Subject: Heavy six-axis robot arm with gripper

Hello,

We build machining cells for truck and farm-machinery castings and sell them through regional integrators. We now want our own floor-mounted six-axis robot arm, delivered with its clamp gripper, hose pack and floor fixing. We expect to need about 300 a year. It is a premium product: a stopped cell costs our customers more than a better joint does.

The arm has to carry 600 kg, gripper included, at a reach of 2,826 mm from the base's axis to the wrist centre. From base to tool the axes turn ±185°, 150° in all, 244° in all, ±350°, ±120° and ±350°. Their speeds are 80, 75, 70, 70, 70 and 110°/s. The tool must return to a taught point within 0.1 mm.

On each visit to a machine the robot takes out the finished part and puts in a raw one. Parts weigh up to 150 kg each. They are 120 to 240 mm thick where they are gripped and come in two widths, 70 mm apart. A part must not drop when the power fails.

If the control fails, the first three axes must be stopped mechanically at the ends of their travel, from full speed and with full load. The cells are wet with coolant, so we need IP65.

Some things are fixed. The robot stands on a concrete floor, and its fixed base, connections included, must fit a 1.5 m square. Our crane limits the complete machine to 3.5 t. The arm's tool face follows ISO 9409-1-160-11-M12, because some integrators fit their own tools. Our control cabinet stands apart and supplies 400 V three-phase power; the shop has 6 bar air. Our fitters must be able to change a wrist motor without opening a gearbox.

Please tell us openly where a target is tight.

Regards

---

## What the parts ask of each joint

Two 150 kg parts sit about 634 mm beyond the tool face. The gripper is estimated at 280 kg, centred about 350 mm out. Together that is 580 kg at 0.5 m, so I size the joints for 600 kg there. With the arm stretched level, the load's lever is 3.115 m about A2, 1.815 m about A3 and 0.79 m about A5. About A4 it is also 0.79 m, once the hand is bent square to the forearm.

| Axis | To hold, kN m | Motor at stall × ratio | Reducer, rated | Drive peak |
|---|---|---|---|---|
| A1 | no weight | 48 N m × 257 = 12.3 | 9.0 | 22 |
| A2 | about 16.5, after the counterbalance | 48 × 360 = 17.3 | 14.7 | 35 |
| A3 | 600 × 9.81 × 1.815 = 10.7, plus the wrist | 48 × 270 = 13.0 | 8.0 | 20 |
| A4 | 600 × 9.81 × 0.79 = 4.7 | 18 × 310 = 5.6 | 2.45 | 6.1 |
| A5 | 4.7 | 18 × 314 = 5.7 | 2.3 | 5.5 |
| A6 | one clamp full: 150 × 9.81 × 0.63 = 0.9 | 18 × 171 = 3.1 | 1.2 | 3.1 |

Ratios are for the whole train; losses are left out. Standing still, the motors just hold the load; lifting it also takes the losses, and so draws on their overload. A2 to A5 then load their reducers above rated torque. Larger reducers make the wrist heavier, which A2 and A3 have to carry. Even so, A2 to A5 need reducers rated for their holding torque and motors that can lift the load; both have to be sized anew.

One arc minute of slack at A2 moves the tool face 0.76 mm. All six reducers are therefore bought cycloidal units, whose preloaded bearing pairs also serve as the joints' bearings.

## An arm that folds through 244°

| Choice | Taken | Rejected, and why |
|---|---|---|
| Elbow drive | motor and reducer at the elbow | A parallel linkage from the column saves up to 144 kg there, but reaches dead centre within 180° |
| Help for A2 | gas-loaded oil cylinder | With none, A2 holds about 32 kN m, close to its peak. Steel springs storing 22 kJ at 700 MPa need over 110 kg of wire |
| Wrist motors | in a row behind the elbow | At the wrist, 3 × 14 kg add 0.6 kN m to A3 |
| Links | hollow ductile iron | In aluminium the same link sags 2.4 times as far (170 against 70 GPa) |
| A1 stop | lever that is carried over | A fixed block allows less than 360°; 370° is asked |

The links are 1,300 mm and 1,025 mm long, from a shoulder 500 mm off the base's axis. With the wrist's 55 mm drop, that gives the 2,826 mm.

The cylinder has a 90 mm bore and a 40 mm rod, so 5,105 mm² of oil area. At 150 to 215 bar it pulls with 77 to 110 kN on a pin 165 mm from A2. That gives about 16 kN m with the link level.

## Stopping the arm without the control

Under the column a dog throws a lever from one crash buffer to the other, which lets A1 pass a full turn. The blow reaches an estimated 166 kN at 0.36 m, or 60 kN m. Eight M24 bolts and two 20 mm pins at about 480 mm radius pass it to the floor plates.

At A2 each end of the link's striker carries a honeycomb block, 56 × 56 × 105 mm. It crushes at 176 kN over 60 mm and takes 10.5 kJ. The slim stop bar would not survive that in bending, so a milled horn behind each buffer bears on a lug of the column. A3 has two smaller blocks of 2.5 kJ each. Crushed buffers are replaced, one screw each.

## Three drives into one wrist centre

Three shafts run through the forearm. The upper one drives A4 through an 18:98 spur pair. The lower one drives A5 through a belt, a tube, mitre gears and a second belt. The middle one passes through that tube and drives A6 through mitre gears, a third belt and a second pair of mitre gears. The axes are coupled, so the control has to compensate.

The belts run dry behind lip seals and sealed bearings. Nine M12 screws of class 12.9 hold the hand to its reducer: 9 × 55 kN × 0.2 × 61 mm = 6.0 kN m, against a peak of 5.5. That is too close for an assumed friction: at 0.15 they hold 4.5 kN m. Either the joint's single 12 mm pin must be shown to carry the rest, or it needs more screws.

## Two clamps for one visit

Two clamps lean 45° to either side on a welded wedge, so one takes the finished part while the other holds the raw one. In each, a 4 N m servo motor on a screw of 5 mm lead clamps with 4,500 N, and its brake keeps the grip. The opening runs from 108 to 268 mm. With only two widths to serve, air cylinders of 40 mm stroke set the jaws; servo motors there would add drives for two positions.

## Lines through a turning base

Thirteen lines rise through a tube of 74 mm bore on A1's axis. About a metre hangs free between two grips and takes the twist. An outrigger carries the arm's hose past the link. The tool hose runs outside the wrist, against a return spring.

## What 300 a year means for the pieces

| Pieces | Material | Process, and what it asks |
|---|---|---|
| Base, column, link arm, forearm, wrist housing, fork, hand, stop bar | ductile iron | sand casting: draft, 4 mm to machine, core openings; main walls of the hollow links 14 to 25 mm |
| Counterweight | cast iron | sand casting |
| Motor stand, belt cover | aluminium A356 | sand casting |
| Stop lever, dog, elbow stop, cylinder eyes | S355 | flame-cut, then bored or drilled |
| Drive shafts, pins, trunnion, tool flange | 42CrMo4 | turned or cut from bar |
| A4 gears, shafts that run in needles | 16MnCr5 | case-hardened, ground |
| Couplings, gland, piston | C45 | turned |
| Band, connector box, hose tray, air hood | DC01 sheet | laser-cut, rolled or bent |
| Floor plates | S235, 25 mm | laser-cut, drilled |
| Gripper plates | 6061-T6 | laser-cut, drilled in jigs; wedge welded |
| Hose clamp halves | PA6-GF30 | moulded: 12 a robot, 3,600 a year |

Motors, reducers, bearings, belts, accumulators, rails and ball screws are bought.

## Building and servicing it

The base is bolted to its loose floor plates first; only then is the floor drilled through them. Motor stand, column, shoulder drive, link arm, cylinder and forearm follow. The wrist is built on a bench and slid onto studs with its three shafts. The wrist motors plug on from behind, then the counterweight covers them. Harness, hose pack and gripper come last.

To change a wrist motor, a fitter props the gripper, takes off the counterweight with its four screws, pulls the motor's two plugs, removes its four screws and draws it off its toothed coupling. No gearbox is opened.

## Check against the brief

| Target | Verdict |
|---|---|
| 2,826 mm reach | met: 500 + 1,300 + √(1,025² + 55²) = 2,826 mm |
| 600 kg at full reach | missed as a lasting hold: A2 to A5 stay under their peaks but exceed their reducers' ratings, A5 twofold. This costs reducer life, and slow lifting at full reach overloads the motors |
| Axis ranges | A1 to A3 met, with ±185°, 150° and 244° as drawn. A5 met with a bare tool face; with the gripper it falls short of 120° at some angles of A6, where a clamp would strike the hose box. Does the buyer need those angles too? Then the hose box must move. A4 and A6 to be tested with the tool hose fitted |
| Axis speeds | A2 doubtful: its motor must turn at 12.5 × 360 = 4,500 rpm. If its 48 N m take the drive's 30 A, it generates about 435 V there, more than the 400 V supplied, and needs a faster winding with a larger drive. The others are to be tested. The drive shafts reach 3,700 rpm, perhaps close to their whirling speed; this must be worked out with the couplings' weight, and the 20 mm shafts made thicker if it is too near |
| 0.1 mm repeatability | to be tested |
| Two parts of 150 kg | to be tested: about 580 kg of the 600, with a gripper estimated at 280 kg and still to be weighed |
| 120 to 240 mm thick, widths 70 mm apart | met: 108 to 268 mm, and 80 mm |
| No drop without power | missed with oily parts. At friction 0.2, two faces hold 1,800 N against 1,472 N; oil or hard braking can use that up, as friction 0.1 leaves 900 N. Jaws and fingers need lips that hold the part by its shape, then a test with oil and a power cut. Drawings of the castings must show an edge for the lips, and that the thickest part still gets past them: the clamp opens only 268 − 240 = 28 mm wider |
| Mechanical stops, full load and speed | missed without the motor brakes. Full clamps bring an estimated 12.5 kJ to A1 and 11 kJ to A2, against 12.0 and 10.5. At A3 the load alone brings 1.5 kJ; arm, rotor and weight take it past 2.5. A failed control can't slow the arm and may even drive it on, which at A2 adds up to 35 kN m × 0.06 m / 0.33 m = 6.4 kJ. So all three stops must take the full energy and the motors' push with a reserve; crash blocks, lever and lugs have to be sized anew |
| IP65 | missed at the gripper: its rails and ball screws lie open to the coolant and need bellows, for which the stop pins close beside the rails may have to move. The rest is to be tested |
| 1.5 m square | met: about 1.35 m, air hood included |
| Concrete floor | not shown: sixteen M20 resin anchors hold the plates. Their pull and shear must be worked out for the 60 kN m of A1's stop and the tipping blow of A2's; for that the buyer has to name the concrete's grade and thickness |
| 3.5 t | to be weighed again: as drawn 3,020 kg with 155 kg allowed for the gripper, about 3,145 kg with the estimated 280 kg. Larger reducers, motors and stops must fit into the 355 kg left |
| ISO tool face, 400 V, 6 bar | met: eleven M12 threads on a 160 mm circle, 400 V arm motors, air parts rated for 8 bar or more. The tool face's pin hole is reamed to 12 H7, as the standard asks, and our diamond pin sits tight in the adapter. To hold the pin itself, the tool face would need a hole of 11.98 mm, which the pins of other tools don't enter. The cabinet must also hold six servo drives and supply 24 V and 48 V, but the brief names only 400 V: can the buyer add these? |
| Wrist motor change | met |
| Premium price | not costed |

The thick places of the base and the motor stand may hide shrinkage cavities, so the first castings are to be cut open.

The model below has none of these changes yet. Next:

1. Stops and grip: no release before they are redesigned and tested.
2. Holding torque, A2's speed, the hand's screws and IP65: to be put right before release too.
3. Weigh again: lips and bellows have 20 kg left of the 600, the whole robot about 355 kg of the 3.5 t.
4. Ask about A5's angles before release, as the hose box may have to move, and for drawings of the castings, as the lips depend on them. Ask about the floor and the cabinet as well.

design.py (build123d, millimetres) builds the pieces and their assembly, and ends with product, the parts list, where each made piece names the folder of its shop programs. Its other words: bodies: what moves as one, the first standing still; joins: how the copies of a body hold; joints: a tree, each at 0 in the pose drawn; stops: copies that meet at the end of a range; loops: pins that close a linkage; couples: gears, screws, belts and cables; followers: pushed along until they touch; cables: drawn only; order: each copy with the way it comes from, and how far; show: about six seconds of the product at work; stands: false if it is held, hung or bolted down; mounted: what a wall, door or bench holds; along: threaded on before the wire is fixed; pushed: stays until it is moved on; yearly: how many are made in a year; spec: the ratings, loads, sizes and flows of such a product; drives: what moves each axis; tools: tool points with their payload; unit: two parts of one bought reducer or screw; tolerances: datums, sizes and fits that matter, by piece. Part 1 of 7:

FILE: design.py
"""Six-axis heavy-payload robot, 600 kg at 2,826 mm reach, on floor plates, with hose pack and clamp gripper."""

import functools
import math
from bisect import bisect
from itertools import accumulate
from typing import NamedTuple

from build123d import *


class Holes(NamedTuple):
    """Equal holes at spots of a face, whose normal points out of the metal."""
    face: Plane
    spots: list
    d: float
    depth: float
    pitch: float = 0  # tapped, if given
    through: bool = False
    sink: tuple = ()  # counterbore: diameter, depth, and how far above the face it begins
    reamed: bool = False
    pointed: bool = False  # it ends in the drill's cone


class Seat(NamedTuple):
    """A machined ring between two diameters, from over a face to a depth under it; a groove, if it begins under the face."""
    face: Plane
    d: float
    inner: float
    depth: float = 0
    over: float = 5
    fit: bool = False  # H7, with a lead-in
    spots: tuple = ((0, 0),)


class Flat(NamedTuple):
    """A face that is machined within an outline."""
    face: Plane
    outline: list
    over: float = 5


class Notch(NamedTuple):
    """A V of 90 degrees that runs along x of a face."""
    face: Plane
    length: float = 10
    depth: float = 2


class Turned(NamedTuple):
    """Steps of (diameter, end) along z from 0, outside and inside, and grooves of (mouth diameter, root diameter, from, to)."""
    outside: list
    inside: list = []
    grooves: list = []
    tapers: list = []  # the corners (radius, z) of what a bevel or a relief takes away


class Shaft(NamedTuple):
    """Along z: its ends, the middles of its keys, and its circlips as (the face that each holds, the side that it lies on)."""
    ends: tuple
    keys: tuple
    clips: tuple = ()
    race: bool = False  # it runs in needles


class Belt(NamedTuple):
    """Round a pulley of so many teeth at its face's origin and a small one at -span; a roller presses on its back from a side."""
    face: Plane
    length: int
    teeth: int
    span: float
    roller: tuple
    side: int


class Motor(NamedTuple):
    flange: float
    flange_t: float
    body: float
    length: float
    pilot: float
    bolt_circle: float
    bolt: float
    shaft: float
    shaft_l: float
    key: float
    kg: float
    cap: float  # share of the length at which the resolver's cap begins
    sockets: tuple  # power and resolver: thread, and place across and behind the flange
    stator: float = 0.84  # share of the body's width
    gap: float = 0.6  # and the air gap's share of that


class Reducer(NamedTuple):
    """Its z runs toward the output, from the input-side face of the case's flange."""
    flange_r: float
    flange_t: float
    body_r: float
    back: float
    front: float
    carrier_r: float
    case_bolts: tuple  # radius, count, thread, and perhaps the angle of the first
    carrier_bolts: tuple  # radius, angles about each of the three pillars, thread
    through_bolts: tuple
    bore_r: float
    sun_r: float
    kg: float
    lead: float = 0  # room for a gear stage before the planets
    play: float = 0.04  # of its spigots in their H7 seats
    ring_at: float = -6  # the O-ring, on the spigot that goes into the casting
    dowel_r: float = 0  # two pin holes in the carrier
    index: tuple = ()  # angle and height of the notch that the mastering gauge finds


class Guide(NamedTuple):
    """A profile rail that runs along y about its middle, and its carriage."""
    rail: tuple  # width, height, length
    pitch: int
    screw: int
    sink: tuple  # diameter and depth of the rail's counterbores
    carriage: tuple  # width, length, height, and the gap under it
    spots: list


X, Y, Z = Vector(1, 0, 0), Vector(0, 1, 0), Vector(0, 0, 1)
UP, DOWN = (Align.CENTER, Align.CENTER, Align.MIN), (Align.CENTER, Align.CENTER, Align.MAX)
CENTRE = [(0, 0)]


def face(origin, out, across=None):
    return Plane(origin, x_dir=across or (Y if abs(Vector(out).X) > 0.99 else X), z_dir=out)


def polar(radius, angle):
    return radius * math.cos(math.radians(angle)), radius * math.sin(math.radians(angle))


def ring(radius, count, start=None):
    return [polar(radius, (180 / count if start is None else start) + k * 360 / count) for k in range(count)]


def groups(radius, angles, start=90):
    return [polar(radius, start + 120 * k + a) for k in range(3) for a in angles]


def grid(xs, ys):
    return [(x, y) for x in xs for y in ys]


def oblong(x0, x1, y0, y1):
    return [(x0, y0), (x1, y0), (x1, y1), (x0, y1)]


def symmetric(half):
    return [*half, *((-x, y) for x, y in half[::-1])]


def spread(places, spots):
    return [tuple(round(v, 4) for v in (frame * Pos(spot)).position)[:2] for frame in places for spot in spots]


# ---- Standards
PITCH = {3: 0.5, 4: 0.7, 5: 0.8, 6: 1, 8: 1.25, 10: 1.5, 12: 1.75, 16: 2, 20: 2.5, 24: 3}  # ISO 261 coarse
CLEAR = {3: 3.2, 4: 4.5, 5: 5.5, 6: 6.6, 8: 9, 10: 11, 12: 13.5, 16: 17.5, 20: 22, 24: 25}  # ISO 273
CAP_HEAD = {3: (5.5, 2.5), 4: (7, 3), 5: (8.5, 4), 6: (10, 5), 8: (13, 6), 10: (16, 8), 12: (18, 10), 16: (24, 14), 20: (30, 17)}  # ISO 4762
STOCK = 4  # machining allowance on castings
LEAD_IN = 0.5
SEAL_LEAD = 5  # a hydraulic seal is led in over this length, at 15 degrees
SEAL_RISE = SEAL_LEAD * math.tan(math.radians(15))
PLAY, TIGHT = 0.04, 0.02  # clearance of slip fits, interference of housing bores and hubs
END_PLAY = 0.1  # of a circlip in its groove, and of a bearing under its cover
JOURNAL = 0.01  # k5, on shafts in ball bearings
SQUEEZE = 0.15  # seals are drawn free: this share of their section lies in what they press on
CORD, CORD_GROOVE, CORD_GROOVE_W = 3, 2.3, 4  # O-rings, squeezed 23%
CIRCLIPS = {20: (19, 1.2, 24.2), 35: (33, 1.5, 40.8), 47: (49.5, 1.75, 40.7), 65: (68, 2.5, 56.4), 72: (75, 2.5, 62.2), 80: (83.5, 2.5, 69.5)}  # DIN 471, 472: groove, thickness, free edge
CLIP_END, SHIM = 4, 1  # shaft or bore beyond what a circlip holds; DIN 988
DOWEL_D, DOWEL_L, DOWEL_OUT = 12, 30, 13  # ISO 8734, m6: tight in a hole that is reamed under size, and free in the mating part's
SHEAR_PIN_D, SHEAR_PIN_L = 16, 40  # likewise, half in each part
DIAMOND_HEAD = DOWEL_D - PLAY  # e7, over the lands of a diamond pin
PLUG, PLUG_PITCH = 10, 1  # grease goes in and out through DIN 908 plugs on machined faces, and DIN 906 taper plugs in the cast skin
ROUND_BUFFER_D, ROUND_BUFFER_H, BUFFER_STUD = 40, 12, 10
CRASH_PLATE_T = 5  # the steel back of a crash buffer, which is replaced after a crash
GAUGE_L, SHORT_GAUGE_L, GAUGE_GAP = 46, 27, 1  # each axis is mastered where the pin of its gauge cartridge stands deepest in a notch


def tapped(on, spots, thread, depth, through=False):
    return Holes(on, spots, thread, depth, PITCH[thread], through)


def clear(on, spots, thread, depth, sink=()):
    return Holes(on, spots, CLEAR[thread], depth, 0, True, sink)


def clip_width(seat):
    return CIRCLIPS[seat][1] + END_PLAY


def clip_groove(shaft, held, side):
    return shaft, CIRCLIPS[shaft][0], *sorted((held, held + side * clip_width(shaft)))


def bore_groove(on, bore, depth, spots=CENTRE):
    """For the circlip over a bearing whose face lies at a depth."""
    return Seat(on, CIRCLIPS[bore][0], bore - 1, depth, clip_width(bore) - depth, spots=spots)


def plug_hole(on, wall):
    return Holes(on, CENTRE, PLUG, wall, PLUG_PITCH, True)


def gauge_thread(index, start, end):
    """Through a wall that lies between two distances from the notch."""
    return Holes(index.offset(end), CENTRE, PLUG, end - start, PLUG_PITCH, True)


# ---- Skeleton. Each link's frame has x forward, y to the robot's left and z up when the link arm is upright and the forearm level.
PLATE_T = 25
A2_OUT, A2_UP, LINK_LENGTH, FOREARM_LENGTH, FOREARM_DROP, HAND_LENGTH = 500, 1045, 1300, 1025, 55, 290
POSE = {"A1": 15, "A2": -123.5, "A3": 141, "A4": 0, "A5": -73, "A6": 0}
RANGE = {"A1": (-185, 185), "A2": (-130, 20), "A3": (-100, 144), "A4": (-350, 350), "A5": (-120, 120), "A6": (-350, 350)}
BASE = Pos(0, 0, PLATE_T) * Rot(0, 0, POSE["A1"])
COLUMN = Pos(0, 0, PLATE_T) * Rot(0, 0, 180)
LINK = COLUMN * Pos(A2_OUT, 0, A2_UP) * Rot(0, POSE["A2"] + 90, 0)
ARM = LINK * Pos(0, 0, LINK_LENGTH) * Rot(0, POSE["A3"] - 90, 0)
WRIST = ARM * Pos(FOREARM_LENGTH, 0, -FOREARM_DROP)
FORK = WRIST * Rot(POSE["A4"], 0, 0)
HAND = FORK * Rot(0, POSE["A5"], 0)
FLANGE = HAND * Rot(POSE["A6"], 0, 0)

# ---- Bought drives
MAIN_MOTOR = Motor(190, 16, 176, 335, 180, 215, 12, 32, 50, 10, 39, 0.93, ((40, -24, 250), (17, 28, 300)), 0.91, 0.7)
WRIST_MOTOR = Motor(115, 12, 112, 280, 95, 130, 8, 20, 40, 6, 14, 0.86, ((23, 15, 140), (17, -15, 172)))
A1_GEAR = Reducer(320, 35, 270, 40, 130, 215, (296, 16, 16), (185, (-30, -15, 0, 15, 30), 20), (), 50, 66, 265, 24, 0.25)
A2_GEAR = Reducer(292, 35, 248, 12, 108, 190, (272, 20, 16), (160, (-32, -16, 0, 16, 32), 20), (), 20, 23.5, 180, index=(-20, 80))
A3_GEAR = Reducer(205, 25, 168, 45, 100, 135, (187, 16, 16, 0), (110, (-27, -9, 9, 27), 16), (), 20, 23.5, 105, index=(-90, 65))
A4_GEAR = Reducer(150, 20, 124, 25, 65, 100, (138, 12, 10), (), (76, (-18, 0, 18), 12), 24, 27, 33, dowel_r=80, index=(180, 48))
A5_GEAR = Reducer(119, 16, 100, 26, 62, 80, (110.5, 16, 8), (), (61, (-18, 0, 18), 12), 17.5, 19, 21, ring_at=24, dowel_r=66)
A6_GEAR = Reducer(108, 16, 88, 26, 62, 68, (98, 12, 8), (52, (-33, -11, 11, 33), 10), (), 17.5, 19, 16, dowel_r=56)
INPUT_SHANK, INPUT_SCREW_AT = 50, 22
SHAFT, HOLLOW_SHAFT, HOLLOW_FLAT = 20, 35, 16  # the flat's distance from the axis
KEY_W, KEY_L, KEY_SEAT, KEY_FROM_END = 6, 18, 3.5, 16  # DIN 6885 A
BEARINGS = {"3204": (20, 47, 20.6), "6204": (20, 47, 14), "6007": (35, 62, 14), "3207": (35, 72, 27), "6307": (35, 80, 21), "5012": (60, 95, 46), "1014": (70, 110, 20),
            "GE70": (70, 105, 49)}
SWIVEL_BALL, SWIVEL_W = 92, 40  # the GE 70's sphere, and its outer ring
WIDTH = {size: width for size, (_, _, width) in BEARINGS.items()}
NEEDLES = (20, 26, 16)  # HK 2016
PINION_NEEDLES = (INPUT_SHANK, 65, 22)  # NKS 50
SEAL_OD, SEAL_W, PINION_SEAL, TUBE_SEAL, HAND_SEAL = 72, 8, (INPUT_SHANK, 62, 7), (80, 100, 10), (80, 110, 10)  # DIN 3760
MITRE_MODULE, MITRE_TEETH, MITRE_NOSE, MITRE_BACK, MITRE_HUB = 2.5, 26, 24, 48, 46  # nose and back from the apex
MITRE_SEAT, MITRE_KEY = MITRE_BACK + SHIM, (MITRE_NOSE + MITRE_BACK) / 2  # shims are moved from a gear's back to its nose to set the backlash
SPUR_MODULE, PINION_TEETH, WHEEL_TEETH, BACKLASH = 2, 18, 98, 0.1
BELT_PITCH, BELT_W, BELT_T, PULLEY_W, SMALL_PULLEY, LARGE_PULLEY = 5, 25, 1.5, 28, 28, 35  # 5MGT
ROLLER_D, ROLLER_HUB, ROLLER_THROW, ROLLER_SEAT = 36, (26, PULLEY_W + 2), 3, 20
SHAFT_PITCH = SPUR_MODULE * (PINION_TEETH + WHEEL_TEETH) / 2
SHAFT_ROW = grid([0], (SHAFT_PITCH, 0, -SHAFT_PITCH))  # A4, A6, A5
PLUG_L, PLUG_THREADS = {12: 44, 17: 44, 23: 48, 40: 76}, {12: 1, 17: 1, 23: 1, 40: 1.5}  # circular plugs, by their thread: M12 and M17 for signals, M23 and M40 for power


def dowel_spots(gear, start=90):
    return [polar(gear.dowel_r, start + side * 60) for side in (-1, 1)]


def dowel_holes(on, gear, start=-90):
    """The carrier's spigot centres, so only one of its two pin holes is used."""
    return Holes(on, dowel_spots(gear, start)[:1], DOWEL_D - TIGHT, DOWEL_L - DOWEL_OUT + 2, reamed=True)


def case_index(gear):
    angle, height = gear.index
    return face((*polar(gear.body_r, angle), height), (*polar(1, angle), 0), Z)


def case_spots(gear):
    radius, count, _, *start = gear.case_bolts
    return ring(radius, count, *start)


def motor_spots(motor):
    return ring(motor.bolt_circle / 2, 4)


# ---- Lines, by diameter and sheath, and where each lies in the bundle that passes through A1
POWER, SIGNAL, AIR, BUS, EARTH = "black rubber", "dark grey plastic", "grey plastic", "#3f9b3a plastic", "#9bb52a plastic"
LINES = {"A1": (16, POWER), "A2": (16, POWER), "A3": (16, POWER), "A4": (11, POWER), "A5": (11, POWER), "A6": (11, POWER), "data": (9, SIGNAL), "bus": (7, BUS),
         "air 1": (12, AIR), "air 2": (12, POWER), "48 V 1": (9, POWER), "48 V 2": (9, POWER), "earth": (7, EARTH), **{f"{axis} resolver": (8, SIGNAL) for axis in POSE}}
IN_A1 = dict(zip(("A2", "A1", "A3", "earth", "A4", "data", "A6", "bus", "A5", "48 V 1", "air 1", "air 2", "48 V 2"), ring(10.5, 3, 30) + ring(27, 10, 0)))
TOOL_LINES, ARM_LINES = ("bus", "air 1", "air 2", "48 V 1", "48 V 2"), ("A3 resolver", "A4 resolver", "A6 resolver", "A5 resolver", "A4", "A6", "A5")

# ---- Floor plates and base
PADS = (45, 135, 225, 315)
FLOOR_PLATE = [(410, -325), (575, -360), (655, -180), (655, 180), (575, 360), (410, 325)]
BOLT_R, BOLT_SPREAD, PIN_R, PIN_D, PAD_H = 480, 13.5, 478, 20, 62
PLATE_TOP = Plane.XY.offset(PLATE_T)
ANCHOR_HOLES = clear(PLATE_TOP, [(555, -315), (620, -108), (620, 108), (555, 315)], 20, PLATE_T)
JACK_HOLE = tapped(PLATE_TOP, [(545, 0)], 16, PLATE_T, True)
FLOOR_PLATE_CUTS = [ANCHOR_HOLES, JACK_HOLE, tapped(PLATE_TOP, [polar(BOLT_R, a) for a in (-BOLT_SPREAD, BOLT_SPREAD)], 24, PLATE_T, True),
                    Holes(PLATE_TOP, [(PIN_R, 0)], PIN_D, PLATE_T, through=True, reamed=True)]
BASE_H, BAND_R, BAND_T, BAND_FOOT, BAND_H, DECK_H = 425, 428, 2, 160, 430, 186
BASE_SECTION = [(0, -STOCK), (516, -STOCK), (514, 34), (478, 88), (446, 150), (440, BAND_FOOT - 1), (BAND_R + 4, BAND_FOOT - 1), (BAND_R + 3, DECK_H),
                (305, DECK_H), (285, 205), (232, 400), (230, BASE_H + 4 + STOCK), (0, BASE_H + 4 + STOCK)]
BASE_ROOM = [(434, -20), (0, -20), (0, 392), (196, 392), (208, 378), (260, 182), (285, 158), (396, 158), (415, 135)]
PAD_POCKET = [(442, -150), (560, -200), (560, 200), (442, 150)]
PAD_BOSS = [(432, -150), (492, -150), (512, -110), (512, 110), (492, 150), (432, 150)]
SLOT_ANGLE, SLOT_W, SLOT_H, SLOT_UP = -6, 250, 56, 88
BOX_ANGLE, SEAM_ANGLE, BAND_ARC, DECK_HOLE_R, DECK_HOLE_D = 14, -8, 179.5, 352, 84
BAND_SCREWS, BAND_SCREW_UP = (4, 50, 130, 175.5), 13
BASE_UNDER, BASE_TOP = face((0, 0, 0), -Z), face((0, 0, BASE_H), Z)
BASE_BOLTS = clear(Plane.XY.offset(PAD_H), [polar(BOLT_R, a + s * BOLT_SPREAD) for a in PADS for s in (-1, 1)], 24, PAD_H, (46, 0, 20))
BASE_PINS = Holes(Plane.XY.offset(PAD_H + 2), [polar(PIN_R, a) for a in PADS[1::2]], PIN_D, PAD_H + 2, through=True, reamed=True)
A1_CARRIER_HOLES = clear(face((0, 0, BASE_H - 30), -Z), groups(*A1_GEAR.carrier_bolts[:2]), 20, 30, (34, 0, 20))
BAND_HOLES = [tapped(face((*polar(BAND_R, a), BAND_FOOT + BAND_SCREW_UP), (*polar(1, a), 0), Z), CENTRE, 6, 14)
              for a in (SEAM_ANGLE + half + s for half in (0, 180) for s in BAND_SCREWS)]
BASE_DRAINS = Holes(Plane.XY.offset(DECK_H), ring(350, 4), 9, 28, through=True)
TUBE_OD, TUBE_ID, TUBE_FOOT, TUBE_LENGTH, BUSH_BORE = TUBE_SEAL[0], 74, 395, 225, 70
GRIP_R, GRIP_T, GRIP_SPOTS = 44, 30, grid((-18, 18), [-62])  # the two grips between which the cables twist
DECK_GRIP = face((*polar(DECK_HOLE_R, BOX_ANGLE), DECK_H), Z, (*polar(1, BOX_ANGLE), 0))

# A1 stop. A dog under the column throws a lever from one buffer to the other, which it meets within a degree past either end of the range.
DOG_R, DOG_ANGLE, DOG_T, DOG_SEAT = 360, 270, 40, 20
DOG = [(90, 0), (90, -32), (33, -32), (33, -100)]  # one half; its back lies in a pocket, whose ends take the blow
DOG_HOLES = clear(face((0, -15, DOG_T / 2), -Y), grid((-62, 62), [0]), 16, 15, (26, 0, 18))
LEVER_R, LEVER_UP, LEVER_T, LEVER_LEAN, LEVER_GAP, LEVER_WASHER_T, LEVER_PIN = 348, 255, 50, 20.5, 59.2, 4, (30, 90)
LEVER_HUB, LEVER_W, LEVER_TIP, LEVER_NECK, LEVER_L = 80, 90, 50, 260, 300
LEVER_FLANK = [(LEVER_HUB / 2, 0), (LEVER_W / 2, 30), (LEVER_W / 2, 195), (LEVER_TIP / 2, LEVER_NECK), (LEVER_TIP / 2, LEVER_L)]
LEVER_STEP = Flat(Plane.XY.offset(DOG_T), oblong(-LEVER_W / 2, LEVER_W / 2, LEVER_NECK, LEVER_L + LEVER_TIP), LEVER_T - DOG_T)  # the tip passes the column's foot
LEVER_PIVOT, LEVER_SEAT = Rot(0, 0, DOG_ANGLE) * face((LEVER_R, 0, LEVER_UP), X).location, face((0, 0, DECK_H), Z, (*polar(1, DOG_ANGLE), 0))
LEVER_FOOT = (307, BAND_R - 2, -42, 42)  # radii and angles
LEVER_FOOT_HOLES = clear(PLATE_TOP, [polar(r, a) for r in (335, 395) for a in (-33, 33)], 20, PLATE_T)
LEVER_FOOT_PINS = Holes(PLATE_TOP, [polar(365, a) for a in (-38, 38)], SHEAR_PIN_D - TIGHT, PLATE_T, through=True, reamed=True)
LEVER_CHEEK_T, LEVER_CHEEK = 12, oblong(-172, 172, DECK_H + PLATE_T - LEVER_UP, 138)
LEVER_BUFFER, LEVER_LUG, LEVER_LUG_AT = (144, 54, 73), (150, LEVER_GAP, 25), 102
LEVER_LUG_HOLE = tapped(Plane.XY, CENTRE, 6, 14)
LEVER_HOLE = Seat(Plane.XY.offset(LEVER_T), LEVER_PIN[0] + 0.3, 0, LEVER_T + 0.5, 0, True)
LEVER_CHEEK_HOLE = Seat(Plane.XY.offset(LEVER_CHEEK_T), LEVER_PIN[0] - 2 * TIGHT, 0, LEVER_CHEEK_T + 0.5, 0, True)

# A1's mastering notch has a post of its own, across the base from the stop and outside the dog's path
MARK_R, MARK_ANGLE, MARK_UP, MARK_SPIGOT = 405, 90, 584, 26
MARK_SPOT = Seat(face((*polar(MARK_R, MARK_ANGLE), DECK_H - 1), Z), 38, 0, over=2)
MARK_SEAT = Seat(MARK_SPOT.face, 24, 0, MARK_SPIGOT + 2, 0, True)
MARK_FOOT = MARK_SEAT.face.origin.Z - MARK_SPIGOT
MARK_POST = Turned([(MARK_SEAT.d + 3 * TIGHT, MARK_SPIGOT), (36, 390), (16, MARK_UP - MARK_FOOT)])
MARK_NOTCH = Notch(Plane.XY.offset(MARK_UP - MARK_FOOT))
BASE_CUTS = [BASE_DRAINS, Seat(BASE_UNDER, 1060, 850), Seat(BASE_TOP.offset(4), 470, 0), Seat(BASE_TOP, 2 * A1_GEAR.carrier_r, 0, 0, 4, True),
             Seat(BASE_TOP, TUBE_OD, 0, BASE_H - TUBE_FOOT, 0, True), Seat(Plane.XY.offset(TUBE_FOOT), TUBE_ID, 0, 4, 0),
             Seat(Plane.XY.offset(BAND_FOOT), 2 * BAND_R + 36, 2 * BAND_R, 0, DECK_H - BAND_FOOT + 1), BASE_BOLTS, BASE_PINS, A1_CARRIER_HOLES, *BAND_HOLES,
             tapped(DECK_GRIP, GRIP_SPOTS, 10, 18), tapped(LEVER_SEAT, LEVER_FOOT_HOLES.spots, 20, BASE_DRAINS.depth + 10, True),
             Holes(LEVER_SEAT, LEVER_FOOT_PINS.spots, SHEAR_PIN_D + TIGHT, BASE_DRAINS.depth, through=True, reamed=True), MARK_SPOT, MARK_SEAT]

# ---- Connector box on the band
PANEL = BASE * Rot(0, 0, BOX_ANGLE)
PANEL_OUT, PANEL_W, PANEL_FOOT, PANEL_H, PANEL_T, BEND_R = 490, 250, 250, 310, 3, 4
PANEL_ROOT = math.sqrt((BAND_R + BAND_T) ** 2 - (PANEL_W / 2 - PANEL_T) ** 2)
LUG_PALM, LUG_L = 2, 23.5
PANEL_FACE = face((PANEL_OUT, 0, PANEL_FOOT), X)
PANEL_SPOTS = {"A1": (-70, 160), "A2": (0, 160), "A3": (70, 160), "air 1": (-85, 105), "air 2": (-45, 105), "A4": (-5, 105), "A5": (40, 105), "A6": (85, 105),
               "48 V 1": (-60, 68), "48 V 2": (-20, 68), "bus": (20, 68), "data": (60, 68)}
# Each kind of circuit has a connector of its own size, so that no plug goes into another's socket: its thread, and the lines that end in it
CONNECTORS = {"Power connector": (40, ("A1", "A2", "A3")), "Wrist power connector": (25, ("A4", "A5", "A6")), "Bulkhead connector": (20, ("48 V 1", "48 V 2")),
              "Bus connector": (16, ("bus",)), "Data connector": (12, ("data",)), "Air coupling": (20, ("air 1", "air 2"))}


def connector_holes(on, spots):
    return {piece: Holes(on, [spots[line] for line in lines], size + 0.5, PANEL_T, through=True) for piece, (size, lines) in CONNECTORS.items() if lines[0] in spots}


PANEL_HOLES, EARTH_HOLE = connector_holes(PANEL_FACE, PANEL_SPOTS), clear(PANEL_FACE, [(-40, 40)], 8, PANEL_T)
PANEL_CUTS = [*PANEL_HOLES.values(), EARTH_HOLE]
BAND_WINDOW = (BOX_ANGLE - SEAM_ANGLE, 28, 105, 330)  # middle and width in degrees, foot, head

# The air service unit hangs in an open hood, on a shelf that is screwed to the box's lid. The hood's frame lies on the top edge of its deep wall
SHELF_UP, SHELF_T, HOOD_AT, HOOD_TURN, HOOD_L, HOOD_W, HOOD_WALL, HOOD_LIP = PANEL_FOOT + PANEL_H + PANEL_T, 5, (511, -75), -55, 155, 88, 118, 35
ON_PANEL = Pos(*HOOD_AT, SHELF_UP + SHELF_T + PANEL_T) * Rot(0, 0, HOOD_TURN)
HOOD, HOOD_SECTION = PANEL * ON_PANEL, [(HOOD_W, -HOOD_LIP), (HOOD_W, 0), (0, 0), (0, -HOOD_WALL)]
SHELF = [(448, -118), (PANEL_OUT - 8, -118), *spread([ON_PANEL], [(-4, 9), (36, 9), (36, HOOD_W - 9), (0, HOOD_W - 9)]), (448, 5)]
SHELF_HOLES = clear(Plane.XY.offset(SHELF_T), grid([464], (-100, -12)), 8, SHELF_T)
HOOD_FACE, AIR_UNIT = face((0, 0, 0), -Y), (46, 150, PANEL_T, 58, -72, -14)
HOOD_PORT, HOOD_HOLES = Holes(HOOD_FACE, [(70, -40)], CONNECTORS["Air coupling"][0] + 0.5, PANEL_T, through=True), clear(HOOD_FACE, [(102, -30), (102, -58)], 6, PANEL_T)

# ---- A1 motor stand. The pinion runs in needles right behind its teeth, under a lip seal; an O-ring closes the shaft's way under the motor.
COLUMN_FOOT = BASE_H + A1_GEAR.front
STAND = COLUMN * Pos(0, 0, COLUMN_FOOT + A1_GEAR.back)
A1_OFFSET, STAND_R, STAND_T, STAND_H, STAND_PILOT, STAND_RING, PILOT_SEAT = 90, 266, 20, 265, 478, 60, 3.3
STAND_UNDER, STAND_TOP, PINION_MOUTH = face((0, 0, 0), -Z), face((0, A1_OFFSET, STAND_H), Z), face((0, A1_OFFSET, -STOCK), -Z)
NEEDLES_IN = CLIP_END + 2
NEEDLES_END = NEEDLES_IN + PINION_NEEDLES[2]
STAND_HOLES = clear(Plane.XY.offset(STAND_T - 2), ring(255, 12, 0), 8, STAND_T - 2, (16, 0, 3))
A1_MOTOR_HOLES = tapped(STAND_TOP, motor_spots(MAIN_MOTOR), 12, 24)
STAND_GRIP_HOLES = tapped(Plane.XY.offset(STAND_T), GRIP_SPOTS, 10, STAND_T + STOCK, True)
GRIP_UP = 76
LONG_SPACER = Turned([(20, GRIP_UP)], [(10.5, GRIP_UP)])
STAND_PLUGS = Holes(STAND_HOLES.face, [(-190, 20), (-150, -60)], PLUG, STAND_T + STOCK - 2, PLUG_PITCH, True, STAND_HOLES.sink)
STAND_EARTH = tapped(Plane.XY.offset(STAND_T), [(170, 60)], 8, STAND_T + STOCK, True)
STAND_CUTS = [STAND_GRIP_HOLES, STAND_PLUGS, STAND_EARTH, Seat(STAND_UNDER, 2 * STAND_R + 10, STAND_PILOT - A1_GEAR.play),
              Seat(STAND_UNDER.offset(STOCK), TUBE_SEAL[1], 0, STOCK + TUBE_SEAL[2], 1, True), Seat(STAND_UNDER.offset(-TUBE_SEAL[2]), TUBE_OD + 3, 0, STAND_T - TUBE_SEAL[2] + 1, 0),
              Seat(PINION_MOUTH, PINION_NEEDLES[1] - TIGHT, 44, NEEDLES_END, 1, True), Seat(PINION_MOUTH.offset(-NEEDLES_END), PINION_SEAL[1], 44, PINION_SEAL[2], 0, True),
              bore_groove(PINION_MOUTH, PINION_NEEDLES[1], NEEDLES_IN), Seat(STAND_TOP, 270, 0), Seat(STAND_TOP, MAIN_MOTOR.pilot, 0, PILOT_SEAT, 0, True),
              Seat(STAND_TOP.offset(-3), STAND_RING + 2 * CORD, 44, CORD_GROOVE, 0), A1_MOTOR_HOLES, STAND_HOLES]

# ---- Resolver box, on the column's flat side where its lid can be taken off
COLUMN_SIDE, RDC_SIZE, RDC_WALL, RDC_FLOOR, LID_T = -150, (104, 150, 44), 8, 6, 2
RDC_FACE = face((-325, COLUMN_SIDE, 808), -Y)
RDC = COLUMN * RDC_FACE.location
BOARD, BOARD_SPOTS, STANDOFF_H = (80, 120, 1.6), grid((-35, 35), (-55, 55)), 10
RDC_FEET = clear(Plane.XY.offset(RDC_FLOOR), grid((-20, 20), (-40, 40)), 5, RDC_FLOOR)
RDC_LID_HOLES = clear(Plane.XY.offset(LID_T), grid((-30, 30), (-71, 71)), 4, LID_T)
RDC_SOCKETS = Holes(face((RDC_SIZE[0] / 2, 0, 32), X), grid(range(-54, 55, 18), [0]), 12, RDC_WALL + 1, 1, True)  # six resolvers and the data line
RDC_CUTS = [RDC_FEET, tapped(RDC_FEET.face, BOARD_SPOTS, 3, RDC_FLOOR, True), tapped(Plane.XY.offset(RDC_SIZE[2]), RDC_LID_HOLES.spots, 4, 10), RDC_SOCKETS]

# ---- Rotating column. Rows of a sculpted body: along, low, high, belly, the two sides from the parting, fullness below and above the belly
COLUMN_ROWS = [(-502, 945, 1015, 980, -120, 120, 2.6, 3), (-487, 875, 1042, 965, -170, 170, 2.3, 3.2), (-450, 765, 1058, 935, -215, 215, 2, 3.2),
               (-380, 620, 1068, 880, -270, 270, 2, 3.1), (-250, 440, 1090, 820, -335, 335, 2, 2.9), (-100, 340, 1128, 800, -378, 378, 2, 2.7),
               (50, 330, 1170, 810, -386, 386, 2, 2.6), (200, 410, 1205, 870, -378, 378, 2, 2.5), (350, 570, 1255, 950, -356, 356, 2.1, 2.5),
               (500, 735, 1286, 1010, -305, 305, 2.4, 2.6), (620, 820, 1254, 1035, -240, 240, 2.6, 2.7), (700, 905, 1180, 1040, -165, 165, 2.6, 2.6),
               (738, 1005, 1080, 1042, -60, 60, 2.2, 2.2)]
COLUMN_WALL, SHOULDER_UP, RELIEF = 22, 700, 3
SKIRT = [(0, COLUMN_FOOT - STOCK), (324, COLUMN_FOOT - STOCK), (330, 585), (342, 595), (432, 595), (431, 612), (384, 684), (360, SHOULDER_UP - 3), (0, SHOULDER_UP - 3)]
SKIRT_ROOM = [(0, 500), (266, 500), (266, 600), (290, 622), (332, 626), (338, 645), (328, 668), (0, 668)]
TOP_OPENING = [(122, 72), (100, -28), (15, -78), (-122, -68), (-246, -18), (-305, 66), (-290, 145), (-225, 190), (-120, 204), (10, 203), (100, 174)]
SIDE_OPENING = [(672, 1060), (635, 1160), (549, 1218), (432, 1226), (319, 1185), (227, 1115), (188, 1050), (245, 982), (383, 925), (510, 905), (622, 952)]
OPENING_RIM, CREASE = 22, [(260, 675), (170, 730), (50, 790), (-120, 860), (50, 768), (170, 708)]
TAIL_CREASE, TAIL_PAD, TAIL_PAD_W = [(-350, 828), (-402, 856), (-452, 918), (-398, 874)], oblong(-446, -398, 1030, 1071), 210  # the pad joins the two rear eyes
TOP_RIM = [(142, 60), (112, 190), (-10, 246), (-120, 256), (-262, 222), (-338, 145), (-332, 30), (-255, -60), (-120, -106), (20, -110), (112, -52)]
SKIRT_PADS = ((45, 220), (-235, -170))  # from and to along x
A2_SEAT, A2_MOTOR_SEAT, RING_T, NECK_R = -100, -35, 30, 250
PIVOT, TAIL_R, TAIL_FACE, BALANCER_Y = (-415, 970), 80, -252, -283
COLUMN_UNDER, A2_FACE = face((0, 0, COLUMN_FOOT), -Z), face((A2_OUT, A2_SEAT, A2_UP), -Y)
A2_MOTOR_FACE, RING_BACK = face((A2_OUT, A2_MOTOR_SEAT, A2_UP), Y), face((A2_OUT, A2_SEAT + RING_T, A2_UP), Y, -X)
TAIL, TAIL_POCKET = face((PIVOT[0], TAIL_FACE, PIVOT[1]), -Y), face((PIVOT[0] - 5, 120, PIVOT[1] + 22), Y)
STOP_SPOTS = [polar(A2_GEAR.case_bolts[0], 90 + a) for a in range(-36, 73, 18)]
EYE_SEATS = [face(at, Z) for at in ((485, 5, 1292), (-422, -105, 1070), (-422, 105, 1070))]
SKIRT_SPOTS = ((414, 68), (414, 119), (414, -119), (414, -68), (414, -80), (407, 79), (399, 122))  # radius and angle of the plugged holes
SKIRT_UNDER = face((0, 0, SKIRT[3][1]), -Z)
SKIRT_HOLES = Holes(SKIRT_UNDER, [polar(r, -a) for r, a in SKIRT_SPOTS[:4]], 9, 56, through=True)


def on_skirt(radius, angle):
    """A face on the skirt's slope, or on its pads."""
    (r0, z0), (r1, z1) = SKIRT[5:7]
    return face((*polar(radius, angle), z0 + (r0 + RELIEF * (angle > 0) - radius) * (z1 - z0) / (r0 - r1)), (*polar(z1 - z0, angle), r0 - r1), (*polar(1, angle + 90), 0))


SKIRT_PLUGS = [Holes(on_skirt(*spot), CENTRE, 18, 8, pointed=True) for spot in SKIRT_SPOTS]
SKIRT_SCREW = tapped(on_skirt(410, 152), CENTRE, 10, 20)
A1_INDEX = face((*polar(MARK_R, MARK_ANGLE + 160), MARK_UP), Z)
DOG_BACK = face((*polar(DOG_R, DOG_ANGLE), SKIRT_UNDER.origin.Z + DOG_SEAT), -Z, (*polar(1, DOG_ANGLE + 90), 0))
DOG_POCKET = Flat(DOG_BACK, oblong(-DOG[0][0] - 0.2, DOG[0][0] + 0.2, -DOG_T / 2 - 9, DOG_T / 2 + 9), DOG_SEAT + 11)
TAIL_SCREW = tapped(TAIL_POCKET, CENTRE, 16, 22, True)
COLUMN_PLUGS = Holes(A2_MOTOR_FACE.offset(-2), [(-160, -20), (0, -155)], PLUG, 33, PLUG_PITCH, True)
A2_MOTOR_HOLES = tapped(A2_FACE.offset(-RING_T), motor_spots(MAIN_MOTOR), 12, 35 + STOCK, True)
A2_MOTOR_PAD = Seat(A2_MOTOR_FACE, 250, 170)
HOSE, HOSE_CORE, HOSE_BORE, CLAMP_W, CLAMP_H = 70, 60, 52, 50, 55  # where a hose hangs free it is drawn without its ribs
CLAMP_SPOTS = grid((-47, 47), [0])
HOSE_OUTLET, LEAD_INLET, OUTLET_D, INLET_D = face((155, COLUMN_SIDE, 768), -Y), face((-120, COLUMN_SIDE, 808), -Y), 62, 50
OUTLET_HOLES = clear(Plane.XY.offset(8), grid((-48, 48), (-22, 22)), 6, 8)
STRIKER_R, STRIKER_FROM = (300, 358), -78
PIVOT_D, PIVOT_DEPTH = BEARINGS["GE70"][0], 90
A1_CASE_HOLES, A2_CASE_HOLES = tapped(COLUMN_UNDER, case_spots(A1_GEAR), 16, 29), tapped(A2_FACE, case_spots(A2_GEAR), 16, 34)
DOG_THREADS, STOP_THREADS = tapped(DOG_BACK, DOG_HOLES.spots, 16, 39), tapped(A2_FACE, [(-x, y) for x, y in STOP_SPOTS], 16, RING_T, True)
EYE_HOLES = [Holes(seat, CENTRE, 20, 35, PITCH[20], sink=(46, 0, 5)) for seat in EYE_SEATS]
SIDE_THREADS = [tapped(RDC_FACE, RDC_FEET.spots, 5, 13), tapped(HOSE_OUTLET, OUTLET_HOLES.spots, 6, 15)]
COLUMN_CUTS = [SKIRT_HOLES, COLUMN_PLUGS, Seat(COLUMN_UNDER, 660, 520), Seat(COLUMN_UNDER, 2 * A1_GEAR.body_r, 520, 50, 0, True),
               DOG_POCKET, DOG_THREADS, A1_CASE_HOLES, Seat(A2_FACE, 590, 480), Seat(A2_FACE, 2 * A2_GEAR.body_r, 460, 14, 0, True),
               A2_MOTOR_PAD, Seat(A2_MOTOR_FACE, MAIN_MOTOR.pilot, 165, 5, 0, True), A2_MOTOR_HOLES, A2_CASE_HOLES, STOP_THREADS,
               Seat(TAIL, 2 * TAIL_R + 10, 0), Seat(TAIL, PIVOT_D, 0, PIVOT_DEPTH, 0, True), tapped(TAIL.offset(-PIVOT_DEPTH), CENTRE, 16, 26, True),
               *EYE_HOLES, TAIL_SCREW, SKIRT_SCREW, *SKIRT_PLUGS, *SIDE_THREADS, Holes(A1_INDEX.offset(100), CENTRE, 18, 100 - GAUGE_L, pointed=True), gauge_thread(A1_INDEX, 11, GAUGE_L)]

# ---- A2 stop, drawn on the back of the column's ring: x to the rear, y up. It is a slim arc that swells to a nose at each end; a horn behind each nose backs a buffer.
STOP_T, STOP_ROUND, STOP_INNER, STOP_OUTER, STOP_MIDDLE, BUFFER_R, BUFFER_SPREAD, BUFFER, BUFFER_IN = 30, 10, 255, 304, 108, 335, 79, (50, 36), 31
HORNS = [(STOP_MIDDLE + way * BUFFER_SPREAD, way) for way in (1, -1)]  # angle of the buffer's face, and the way that it looks
STOP_BACK, STOP_ENDS = [(STOP_OUTER, 0), (STOP_OUTER, 18), (307, 36), (326, 54), (352, 66)], (260, 55)  # its outer edge by radius and angle from the middle, and where its inner edge ends
NOSE_W, HORN_ROWS = 62, [(STOCK, 58, 38), (BUFFER_IN, 55, 36), (48, 43, 33), (59, 18, 26)]  # depth, width and length of the horn
STOP_RECESS, STOP_DIMPLE = (81, 117, 8), (319, 64, 17, 8)  # angles and depth of the room for a sling's hook; radius, angle, size and depth of a dimple
STOP_HOLES = clear(Plane.XY.offset(STOP_T - 10), STOP_SPOTS, 16, STOP_T - 10, (26, 0, 11))
STOP_SEAT = Seat(face((0, 0, 0), -Z), 2 * (A2_GEAR.flange_r + 8), 2 * (STOP_INNER - 5))
HORN_HOLE = tapped(face((0, -BUFFER[1], -BUFFER_IN), Y), CENTRE, 10, 20)


def horn_place(angle, way):
    """On the stop's seat, under the middle of a buffer's face, which looks along y."""
    return Rot(0, 0, angle) * Pos(BUFFER_R, 0, 0) * Rot(0, 0, 90 - 90 * way)


def by_horn(horn, on, corners):
    """Corners that are given outward from a buffer's middle and back from its face, as spots of a face of the stop."""
    return [tuple(on.to_local_coords((horn_place(*horn) * Pos(out * horn[1], -back)).position))[:2] for out, back in corners]


HORN_DRAFT, BUFFER_EDGE = 1.5, 5
BUFFER_SEATS = [Plane(horn_place(*horn) * HORN_HOLE.face.location * Rot(-HORN_DRAFT, 0, 0)) for horn in HORNS]
# The milled back of each horn bears on a lug of the column's ring, so a blow goes into the column and not through the bar and its screws
HORN_BACK, HORN_PLAY, STOP_LUG_FROM, STOP_LUG_T = BUFFER[1] + 32, 0.1, 6, 46
STOP_LUG = [(-52, 25), (-36, HORN_BACK - STOCK), (15, HORN_BACK - STOCK), (2, 100), (-144, 217)]
STOP_LUG_HEAD = [(-43, HORN_BACK - STOCK), (14, HORN_BACK - STOCK), (1, 99), (-68, 154), (-75, 145), (-56, 104)]  # the part that stands beside the reducer's flange
HORN_FLOOR = STOP_SEAT.face.offset(STOCK + 1)
HORN_FLATS = [Flat(HORN_FLOOR, by_horn(horn, HORN_FLOOR, oblong(-55, 45, HORN_BACK, HORN_BACK + 20)), HORN_ROWS[-1][0] - STOCK) for horn in HORNS]
STOP_LUG_FLATS = [Flat(Plane(RING_BACK.location * HORN_FLOOR.location), by_horn(horn, HORN_FLOOR, oblong(-44, 40, HORN_BACK - 40, HORN_BACK + HORN_PLAY)), STOP_LUG_FROM + STOP_LUG_T - STOCK)
                  for horn in HORNS]
STOP_CUTS = [STOP_SEAT, STOP_HOLES, *HORN_FLATS, *(HORN_HOLE._replace(face=seat) for seat in BUFFER_SEATS)]
COLUMN_CUTS += STOP_LUG_FLATS

# ---- Link arm
LINK_PARTING, LINK_WALL = -240, 25

LINK_ROWS = [(-20, -250, 250, 0, -125, 44, 3.5, 3.5), (70, -258, 258, 0, -152, 48, 3.5, 3.5), (220, -236, 246, 0, -175, 48, 3.5, 3.5),
             (434, -168, 192, 0, -180, 45, 3.5, 3.5), (750, -128, 136, 0, -170, 42, 3.5, 3.5), (1000, -140, 140, 0, -155, 38, 3.5, 3.5),
             (1200, -176, 176, 0, -135, 34, 3.5, 3.5), (1300, -186, 186, 0, -122, 32, 3.5, 3.5), (1390, -163, 163, 0, -108, 30, 3.5, 3.5),
             (1455, -103, 103, 0, -85, 26, 3.2, 3.2), (1484, -28, 28, 0, -40, 16, 2.6, 2.6)]
HUB_R, HUB_LIP, HUB_BACK, ROD_SLOT = 274, -160, -254, -314
ROD_PIN_R, ROD_PIN_ANGLE, EAR_FACE = 165, 183, -358
ROD_PIN = polar(ROD_PIN_R, ROD_PIN_ANGLE)
ARCH = [(-330, 240), (-190, 110), (-120, 165), (-40, 198), (70, 190), (170, 120), (215, 30), (330, 0), (330, -120), (-330, -120)]
CLEVIS = [(-58, -22), (-22, -54), (118, -54), (118, 60), (40, 60), (-58, 52)]  # about the rod's pin, as is the room that the rod and its eye sweep
ROD_ROOM = [(-78, -78), (120, -78), (68, -27), (74, 13), (54, 52), (11, 78), (-78, 78)]
STRIKER, STRIKER_POCKETS = (-97, -49), ((-92, -81), (-65, -54))  # from and to in degrees
# It leans into the arc that it crushes along, and the step's floor keeps it from turning
A2_BUFFER, A2_BUFFER_R, A2_BUFFER_GAP, A2_BUFFER_LEAN = (56, 56, 105), 327, 1, 7
A2_BUFFER_AHEAD = (BUFFER_R - BUFFER[0] / 2 + BUFFER_EDGE) * math.sin(math.radians(A2_BUFFER_LEAN))
STRIKER_SEATS = [Plane(face((0, STRIKER_FROM - A2_BUFFER[1] / 2, 0), -Y).location * Rot(0, 0, 270 - angle + end - way * (A2_BUFFER_GAP + A2_BUFFER_LEAN))
                       * Pos(A2_BUFFER_R, way * A2_BUFFER_AHEAD, 0) * Rot(0, 0, 90 - 90 * way) * Rot(-90 - HORN_DRAFT, 0, 0)).offset(-A2_BUFFER[2])
                 for (angle, way), end in zip(HORNS, RANGE["A2"])]
ELBOW_LUG_R, ELBOW_LUG_HALF, ELBOW_LUG_FROM = (172, 215), 10, -144  # the A3 stop's striker and half its angle
A2_HUB, A3_SEAT = face((0, A2_SEAT - A2_GEAR.front, 0), Y), -100
A3_HUB = face((0, A3_SEAT - A3_GEAR.front, LINK_LENGTH), Y)
A2_CARRIER_HOLES = clear(face((0, A2_HUB.origin.Y - 24, 0), -Y), groups(*A2_GEAR.carrier_bolts[:2], ROD_PIN_ANGLE + 60), 20, 24, (33, 0, 26))
A3_CARRIER_HOLES = clear(face((0, A3_HUB.origin.Y - 36, LINK_LENGTH), -Y), groups(*A3_GEAR.carrier_bolts[:2]), 16, 36, (28, 0, 5))
EAR = face((ROD_PIN[0], EAR_FACE, ROD_PIN[1]), -Y)
ROD_PIN_D, ROD_PIN_STEP, SPACER_SEAT = BEARINGS["5012"][0], 70, HUB_BACK + 2
ROD_PIN_SEAT, ROD_PIN_BORE = Seat(EAR, 80, 0, over=40), Seat(EAR.offset(EAR_FACE - SPACER_SEAT), ROD_PIN_D, 0, 20, 0)  # H7
EAR_BORE = Seat(EAR, ROD_PIN_STEP, 0, SPACER_SEAT - EAR_FACE, 0, True)  # it goes on across the clevis and seats the spacer in the hub
LINK_PLUGS = [Holes(face((0, HUB_BACK, 0), -Y), CENTRE, PLUG, 36, PLUG_PITCH, True), Holes(A3_CARRIER_HOLES.face.offset(2), CENTRE, PLUG, 30, PLUG_PITCH, True)]
CLAMP_SEATS = [face((0, y, z), -Y) for y, z in ((-428, 430), (-422, 700))]
A2_INDEX, A3_INDEX = (Plane(face((0, y, z), -Y).location * case_index(gear).location) for gear, y, z in ((A2_GEAR, A2_SEAT, 0), (A3_GEAR, A3_SEAT, LINK_LENGTH)))
LINK_CUTS = [*LINK_PLUGS, Seat(face((0, HUB_LIP, 0), Y), 2 * HUB_R + 8, 500), Seat(A2_HUB.offset(3), 420, 230), Seat(A2_HUB, 2 * A2_GEAR.carrier_r, 230, 0, 3, True),
             Seat(A3_HUB.offset(3), 330, 140), Seat(A3_HUB, 2 * A3_GEAR.carrier_r, 140, 0, 3, True), A2_CARRIER_HOLES, A3_CARRIER_HOLES,
             ROD_PIN_SEAT, EAR_BORE, ROD_PIN_BORE, tapped(ROD_PIN_BORE.face.offset(-ROD_PIN_BORE.depth), CENTRE, 16, 24, True),
             *(cut for seat in CLAMP_SEATS for cut in (Seat(seat, 130, 0), tapped(seat, CLAMP_SPOTS, 8, 18))),
             gauge_thread(A2_INDEX, 5, 28), gauge_thread(A3_INDEX, 4, GAUGE_L), *(tapped(seat, CENTRE, 6, 14) for seat in STRIKER_SEATS)]

# ---- Counterbalance: z runs from its pivot to the rod's pin, x is up, y along the pivot.
# Filled to 150 bar with the rod in, the oil round the rod pulls with 77 to 110 kN, and gives A2 16 kN m when the link arm is level.
# At full stroke it stands at 215 bar; after a fast stroke at 55 C, 305.
PIVOT_AT, ROD_PIN_AT = (COLUMN * Pos(PIVOT[0], BALANCER_Y, PIVOT[1])).position, (LINK * Pos(ROD_PIN[0], BALANCER_Y, ROD_PIN[1])).position
BALANCER = Plane(PIVOT_AT, x_dir=Y.cross(ROD_PIN_AT - PIVOT_AT), z_dir=ROD_PIN_AT - PIVOT_AT).location
BALANCER_SPAN = (ROD_PIN_AT - PIVOT_AT).length
EYE_R, ROD_EYE_R, EYE_T, EYE_NOSE, EYE_NOSE_W = 72, 65, 50, 87, 80  # the nose is welded to the foot all round, with a throat of 10
BARREL_D, BARREL_L, CYLINDER_BORE, ROD_D, ROD_L, ROD_END_L, ROD_STUD_L = 116, 404, 90, 40, 460, 110, 70  # bore
FOOT_T, MANIFOLD_AT, MANIFOLD, PORT_D = 20, 438, (360, 140, 50), 12
BARREL_AT = EYE_NOSE + FOOT_T
PORT_AT = MANIFOLD_AT + MANIFOLD[2] / 2 - BARREL_AT


def weld_bevel(end, way):
    """Half of a 60 degree V over a root face of 1.5. Foot and barrel are welded right through onto the foot's spigot: 37 MPa at 305 bar. The weld's metal is left off."""
    root, outside = CYLINDER_BORE / 2 + 1.5, BARREL_D / 2
    return [(root, end), (outside, end + way * (outside - root) * math.tan(math.radians(30))), (outside, end)]


def seal_lead(d, rise, end, way):
    return [(d / 2 + rise, end), (d / 2, end + way * SEAL_LEAD), (d / 2, end)]


PORT_RELIEF = [(CYLINDER_BORE / 2 + rise, PORT_AT + along) for along, rise in symmetric([(PORT_D / 2 + 1 + SEAL_LEAD, 0), (PORT_D / 2 + 1, SEAL_RISE)])]  # the piston's seal passes the ports untouched
CYLINDER_FOOT = Turned([(BARREL_D, FOOT_T), (CYLINDER_BORE - 0.1, FOOT_T + 8)], tapers=[weld_bevel(FOOT_T, -1)])
BARREL = Turned([(BARREL_D, BARREL_L)], [(CYLINDER_BORE, BARREL_L)], tapers=[weld_bevel(0, 1), seal_lead(CYLINDER_BORE, SEAL_RISE, BARREL_L, -1), PORT_RELIEF])
PISTON_ROD = Turned([(ROD_D, ROD_L)], tapers=[seal_lead(ROD_D, -SEAL_RISE, 0, 1), seal_lead(ROD_D, -SEAL_RISE, ROD_L, -1)])
GUIDE_T, GUIDE_W, GUIDE_GAP, BACK_UP_W, WIPER = 1.5, 15, 0.4, 1.4, (48, 6)  # rod and piston run on guide rings, clear of the metal
GLAND_SPIGOT, GLAND_L, PISTON_WEB, PISTON_L, BACKED_GROOVE = 40, 56, 46, 64, CORD_GROOVE_W + BACK_UP_W
GLAND = Turned([(CYLINDER_BORE - 0.06, GLAND_SPIGOT), (BARREL_D, GLAND_L)], [(50, SEAL_W + 1), (ROD_D + GUIDE_GAP, GLAND_L - WIPER[1]), (WIPER[0], GLAND_L)],
               [(CYLINDER_BORE, CYLINDER_BORE - 2 * CORD_GROOVE, 8, 8 + BACKED_GROOVE), (ROD_D, ROD_D + 2 * GUIDE_T, 24, 24 + GUIDE_W)])  # the oil presses the rod seal onto its shoulder
GLAND_HOLES = clear(Plane.XY.offset(GLAND_L), ring((BARREL_D + CYLINDER_BORE) / 4, 20), 6, GLAND_L - GLAND_SPIGOT)
BREATHER = plug_hole(face((BARREL_D / 2, 0, 20), X), 14)
BARREL_CUTS = [tapped(Plane.XY.offset(BARREL_L), GLAND_HOLES.spots, 6, 16), BREATHER,
               *(Holes(face((BARREL_D / 2 * s, 0, PORT_AT), X * s), CENTRE, PORT_D, 14, through=True) for s in (-1, 1))]  # oil ports
PISTON = Turned([(CYLINDER_BORE - GUIDE_GAP, PISTON_L)], [(CLEAR[24], PISTON_WEB), (ROD_D + PLAY, PISTON_L)],
                [(CYLINDER_BORE, CYLINDER_BORE - 10, 28, 28 + SEAL_W), (ROD_D, ROD_D + 2 * CORD_GROOVE, 53, 53 + BACKED_GROOVE),
                 *((CYLINDER_BORE, CYLINDER_BORE - 2 * GUIDE_T, start, start + GUIDE_W) for start in (6, 43))])
ROD_CUTS = [tapped(face((0, 0, 0), -Z), CENTRE, 24, 45), Holes(Plane.XY.offset(ROD_L), CENTRE, 24, 40, 2)]
ROD_FLATS = [Flat(face((side * 18, 0, ROD_L - 62), X * side), oblong(-22, 22, -12, 12), 3) for side in (-1, 1)]  # a spanner holds it while both its ends are tightened to 200 kN
ACCUMULATOR_D, ACCUMULATOR_L, ACCUMULATOR_OUT = 160, 255, 145
SPOT_FACE, BONDED_SEALS = 1, {16: (16.7, 24, 1.5), 24: (24.7, 32, 2)}  # each port is spot-faced square to its thread, for a bonded seal
ACCUMULATOR_PORTS = Holes(face((0, 0, 0), -Z), grid((-ACCUMULATOR_OUT, ACCUMULATOR_OUT), [0]), 24, 22, 2, sink=(36, SPOT_FACE, 1))
MANIFOLD_PORTS = [*(face((s * MANIFOLD[0] / 2, 0, 25), X * s) for s in (1, -1)), face((90, MANIFOLD[1] / 2, 25), Y)]  # filling coupling, then plug and gauge
MANIFOLD_CUTS = [Seat(Plane.XY.offset(MANIFOLD[2]), BARREL_D + 0.2, BARREL_D - 10, MANIFOLD[2] + 0.5, 0),
                 *(Holes(port, CENTRE, 14.5, (MANIFOLD[0] - BARREL_D) / 2 + 2, through=True) for port in MANIFOLD_PORTS[:2]), Holes(MANIFOLD_PORTS[2], CENTRE, 6, MANIFOLD[1] / 2),
                 *(Holes(port, CENTRE, 16, 15, 1.5, sink=(30, SPOT_FACE, 1)) for port in MANIFOLD_PORTS), ACCUMULATOR_PORTS]


def eye_seat(size, width, middle):
    """For a bearing's outer ring, on a shoulder."""
    bore, shoulder = BEARINGS[size][1], middle - width / 2
    return [Seat(Plane.XY.offset(EYE_T), bore - TIGHT, 0, EYE_T - shoulder, 0, True), Seat(Plane.XY.offset(shoulder), bore - 8, 0, shoulder + 0.5, 0)]


# The cylinder rocks by a few degrees only, on a spherical bearing that takes up the tilt of pin and weld. The rod's eye turns with A2, on rollers:
# their static safety is 2.2 at full stroke and 1.6 at 305 bar. Each pin's shoulder clamps the inner ring onto a spacer
ROD_EYE_MIDDLE = EYE_T - WIDTH["5012"] / 2
EYE_CUTS, ROD_EYE_CUTS = eye_seat("GE70", SWIVEL_W, EYE_T / 2), eye_seat("5012", WIDTH["5012"], ROD_EYE_MIDDLE)
ROD_EYE_THREAD = Holes(face((ROD_END_L, 0, ROD_EYE_MIDDLE), X), CENTRE, 24, 40, 2, sink=(ROD_D + 1, 0, 3))
ROD_EYE_LOCK = tapped(face((ROD_END_L - 16, 0, 0), -Z), CENTRE, 6, ROD_EYE_MIDDLE - ROD_EYE_THREAD.d / 2, True)
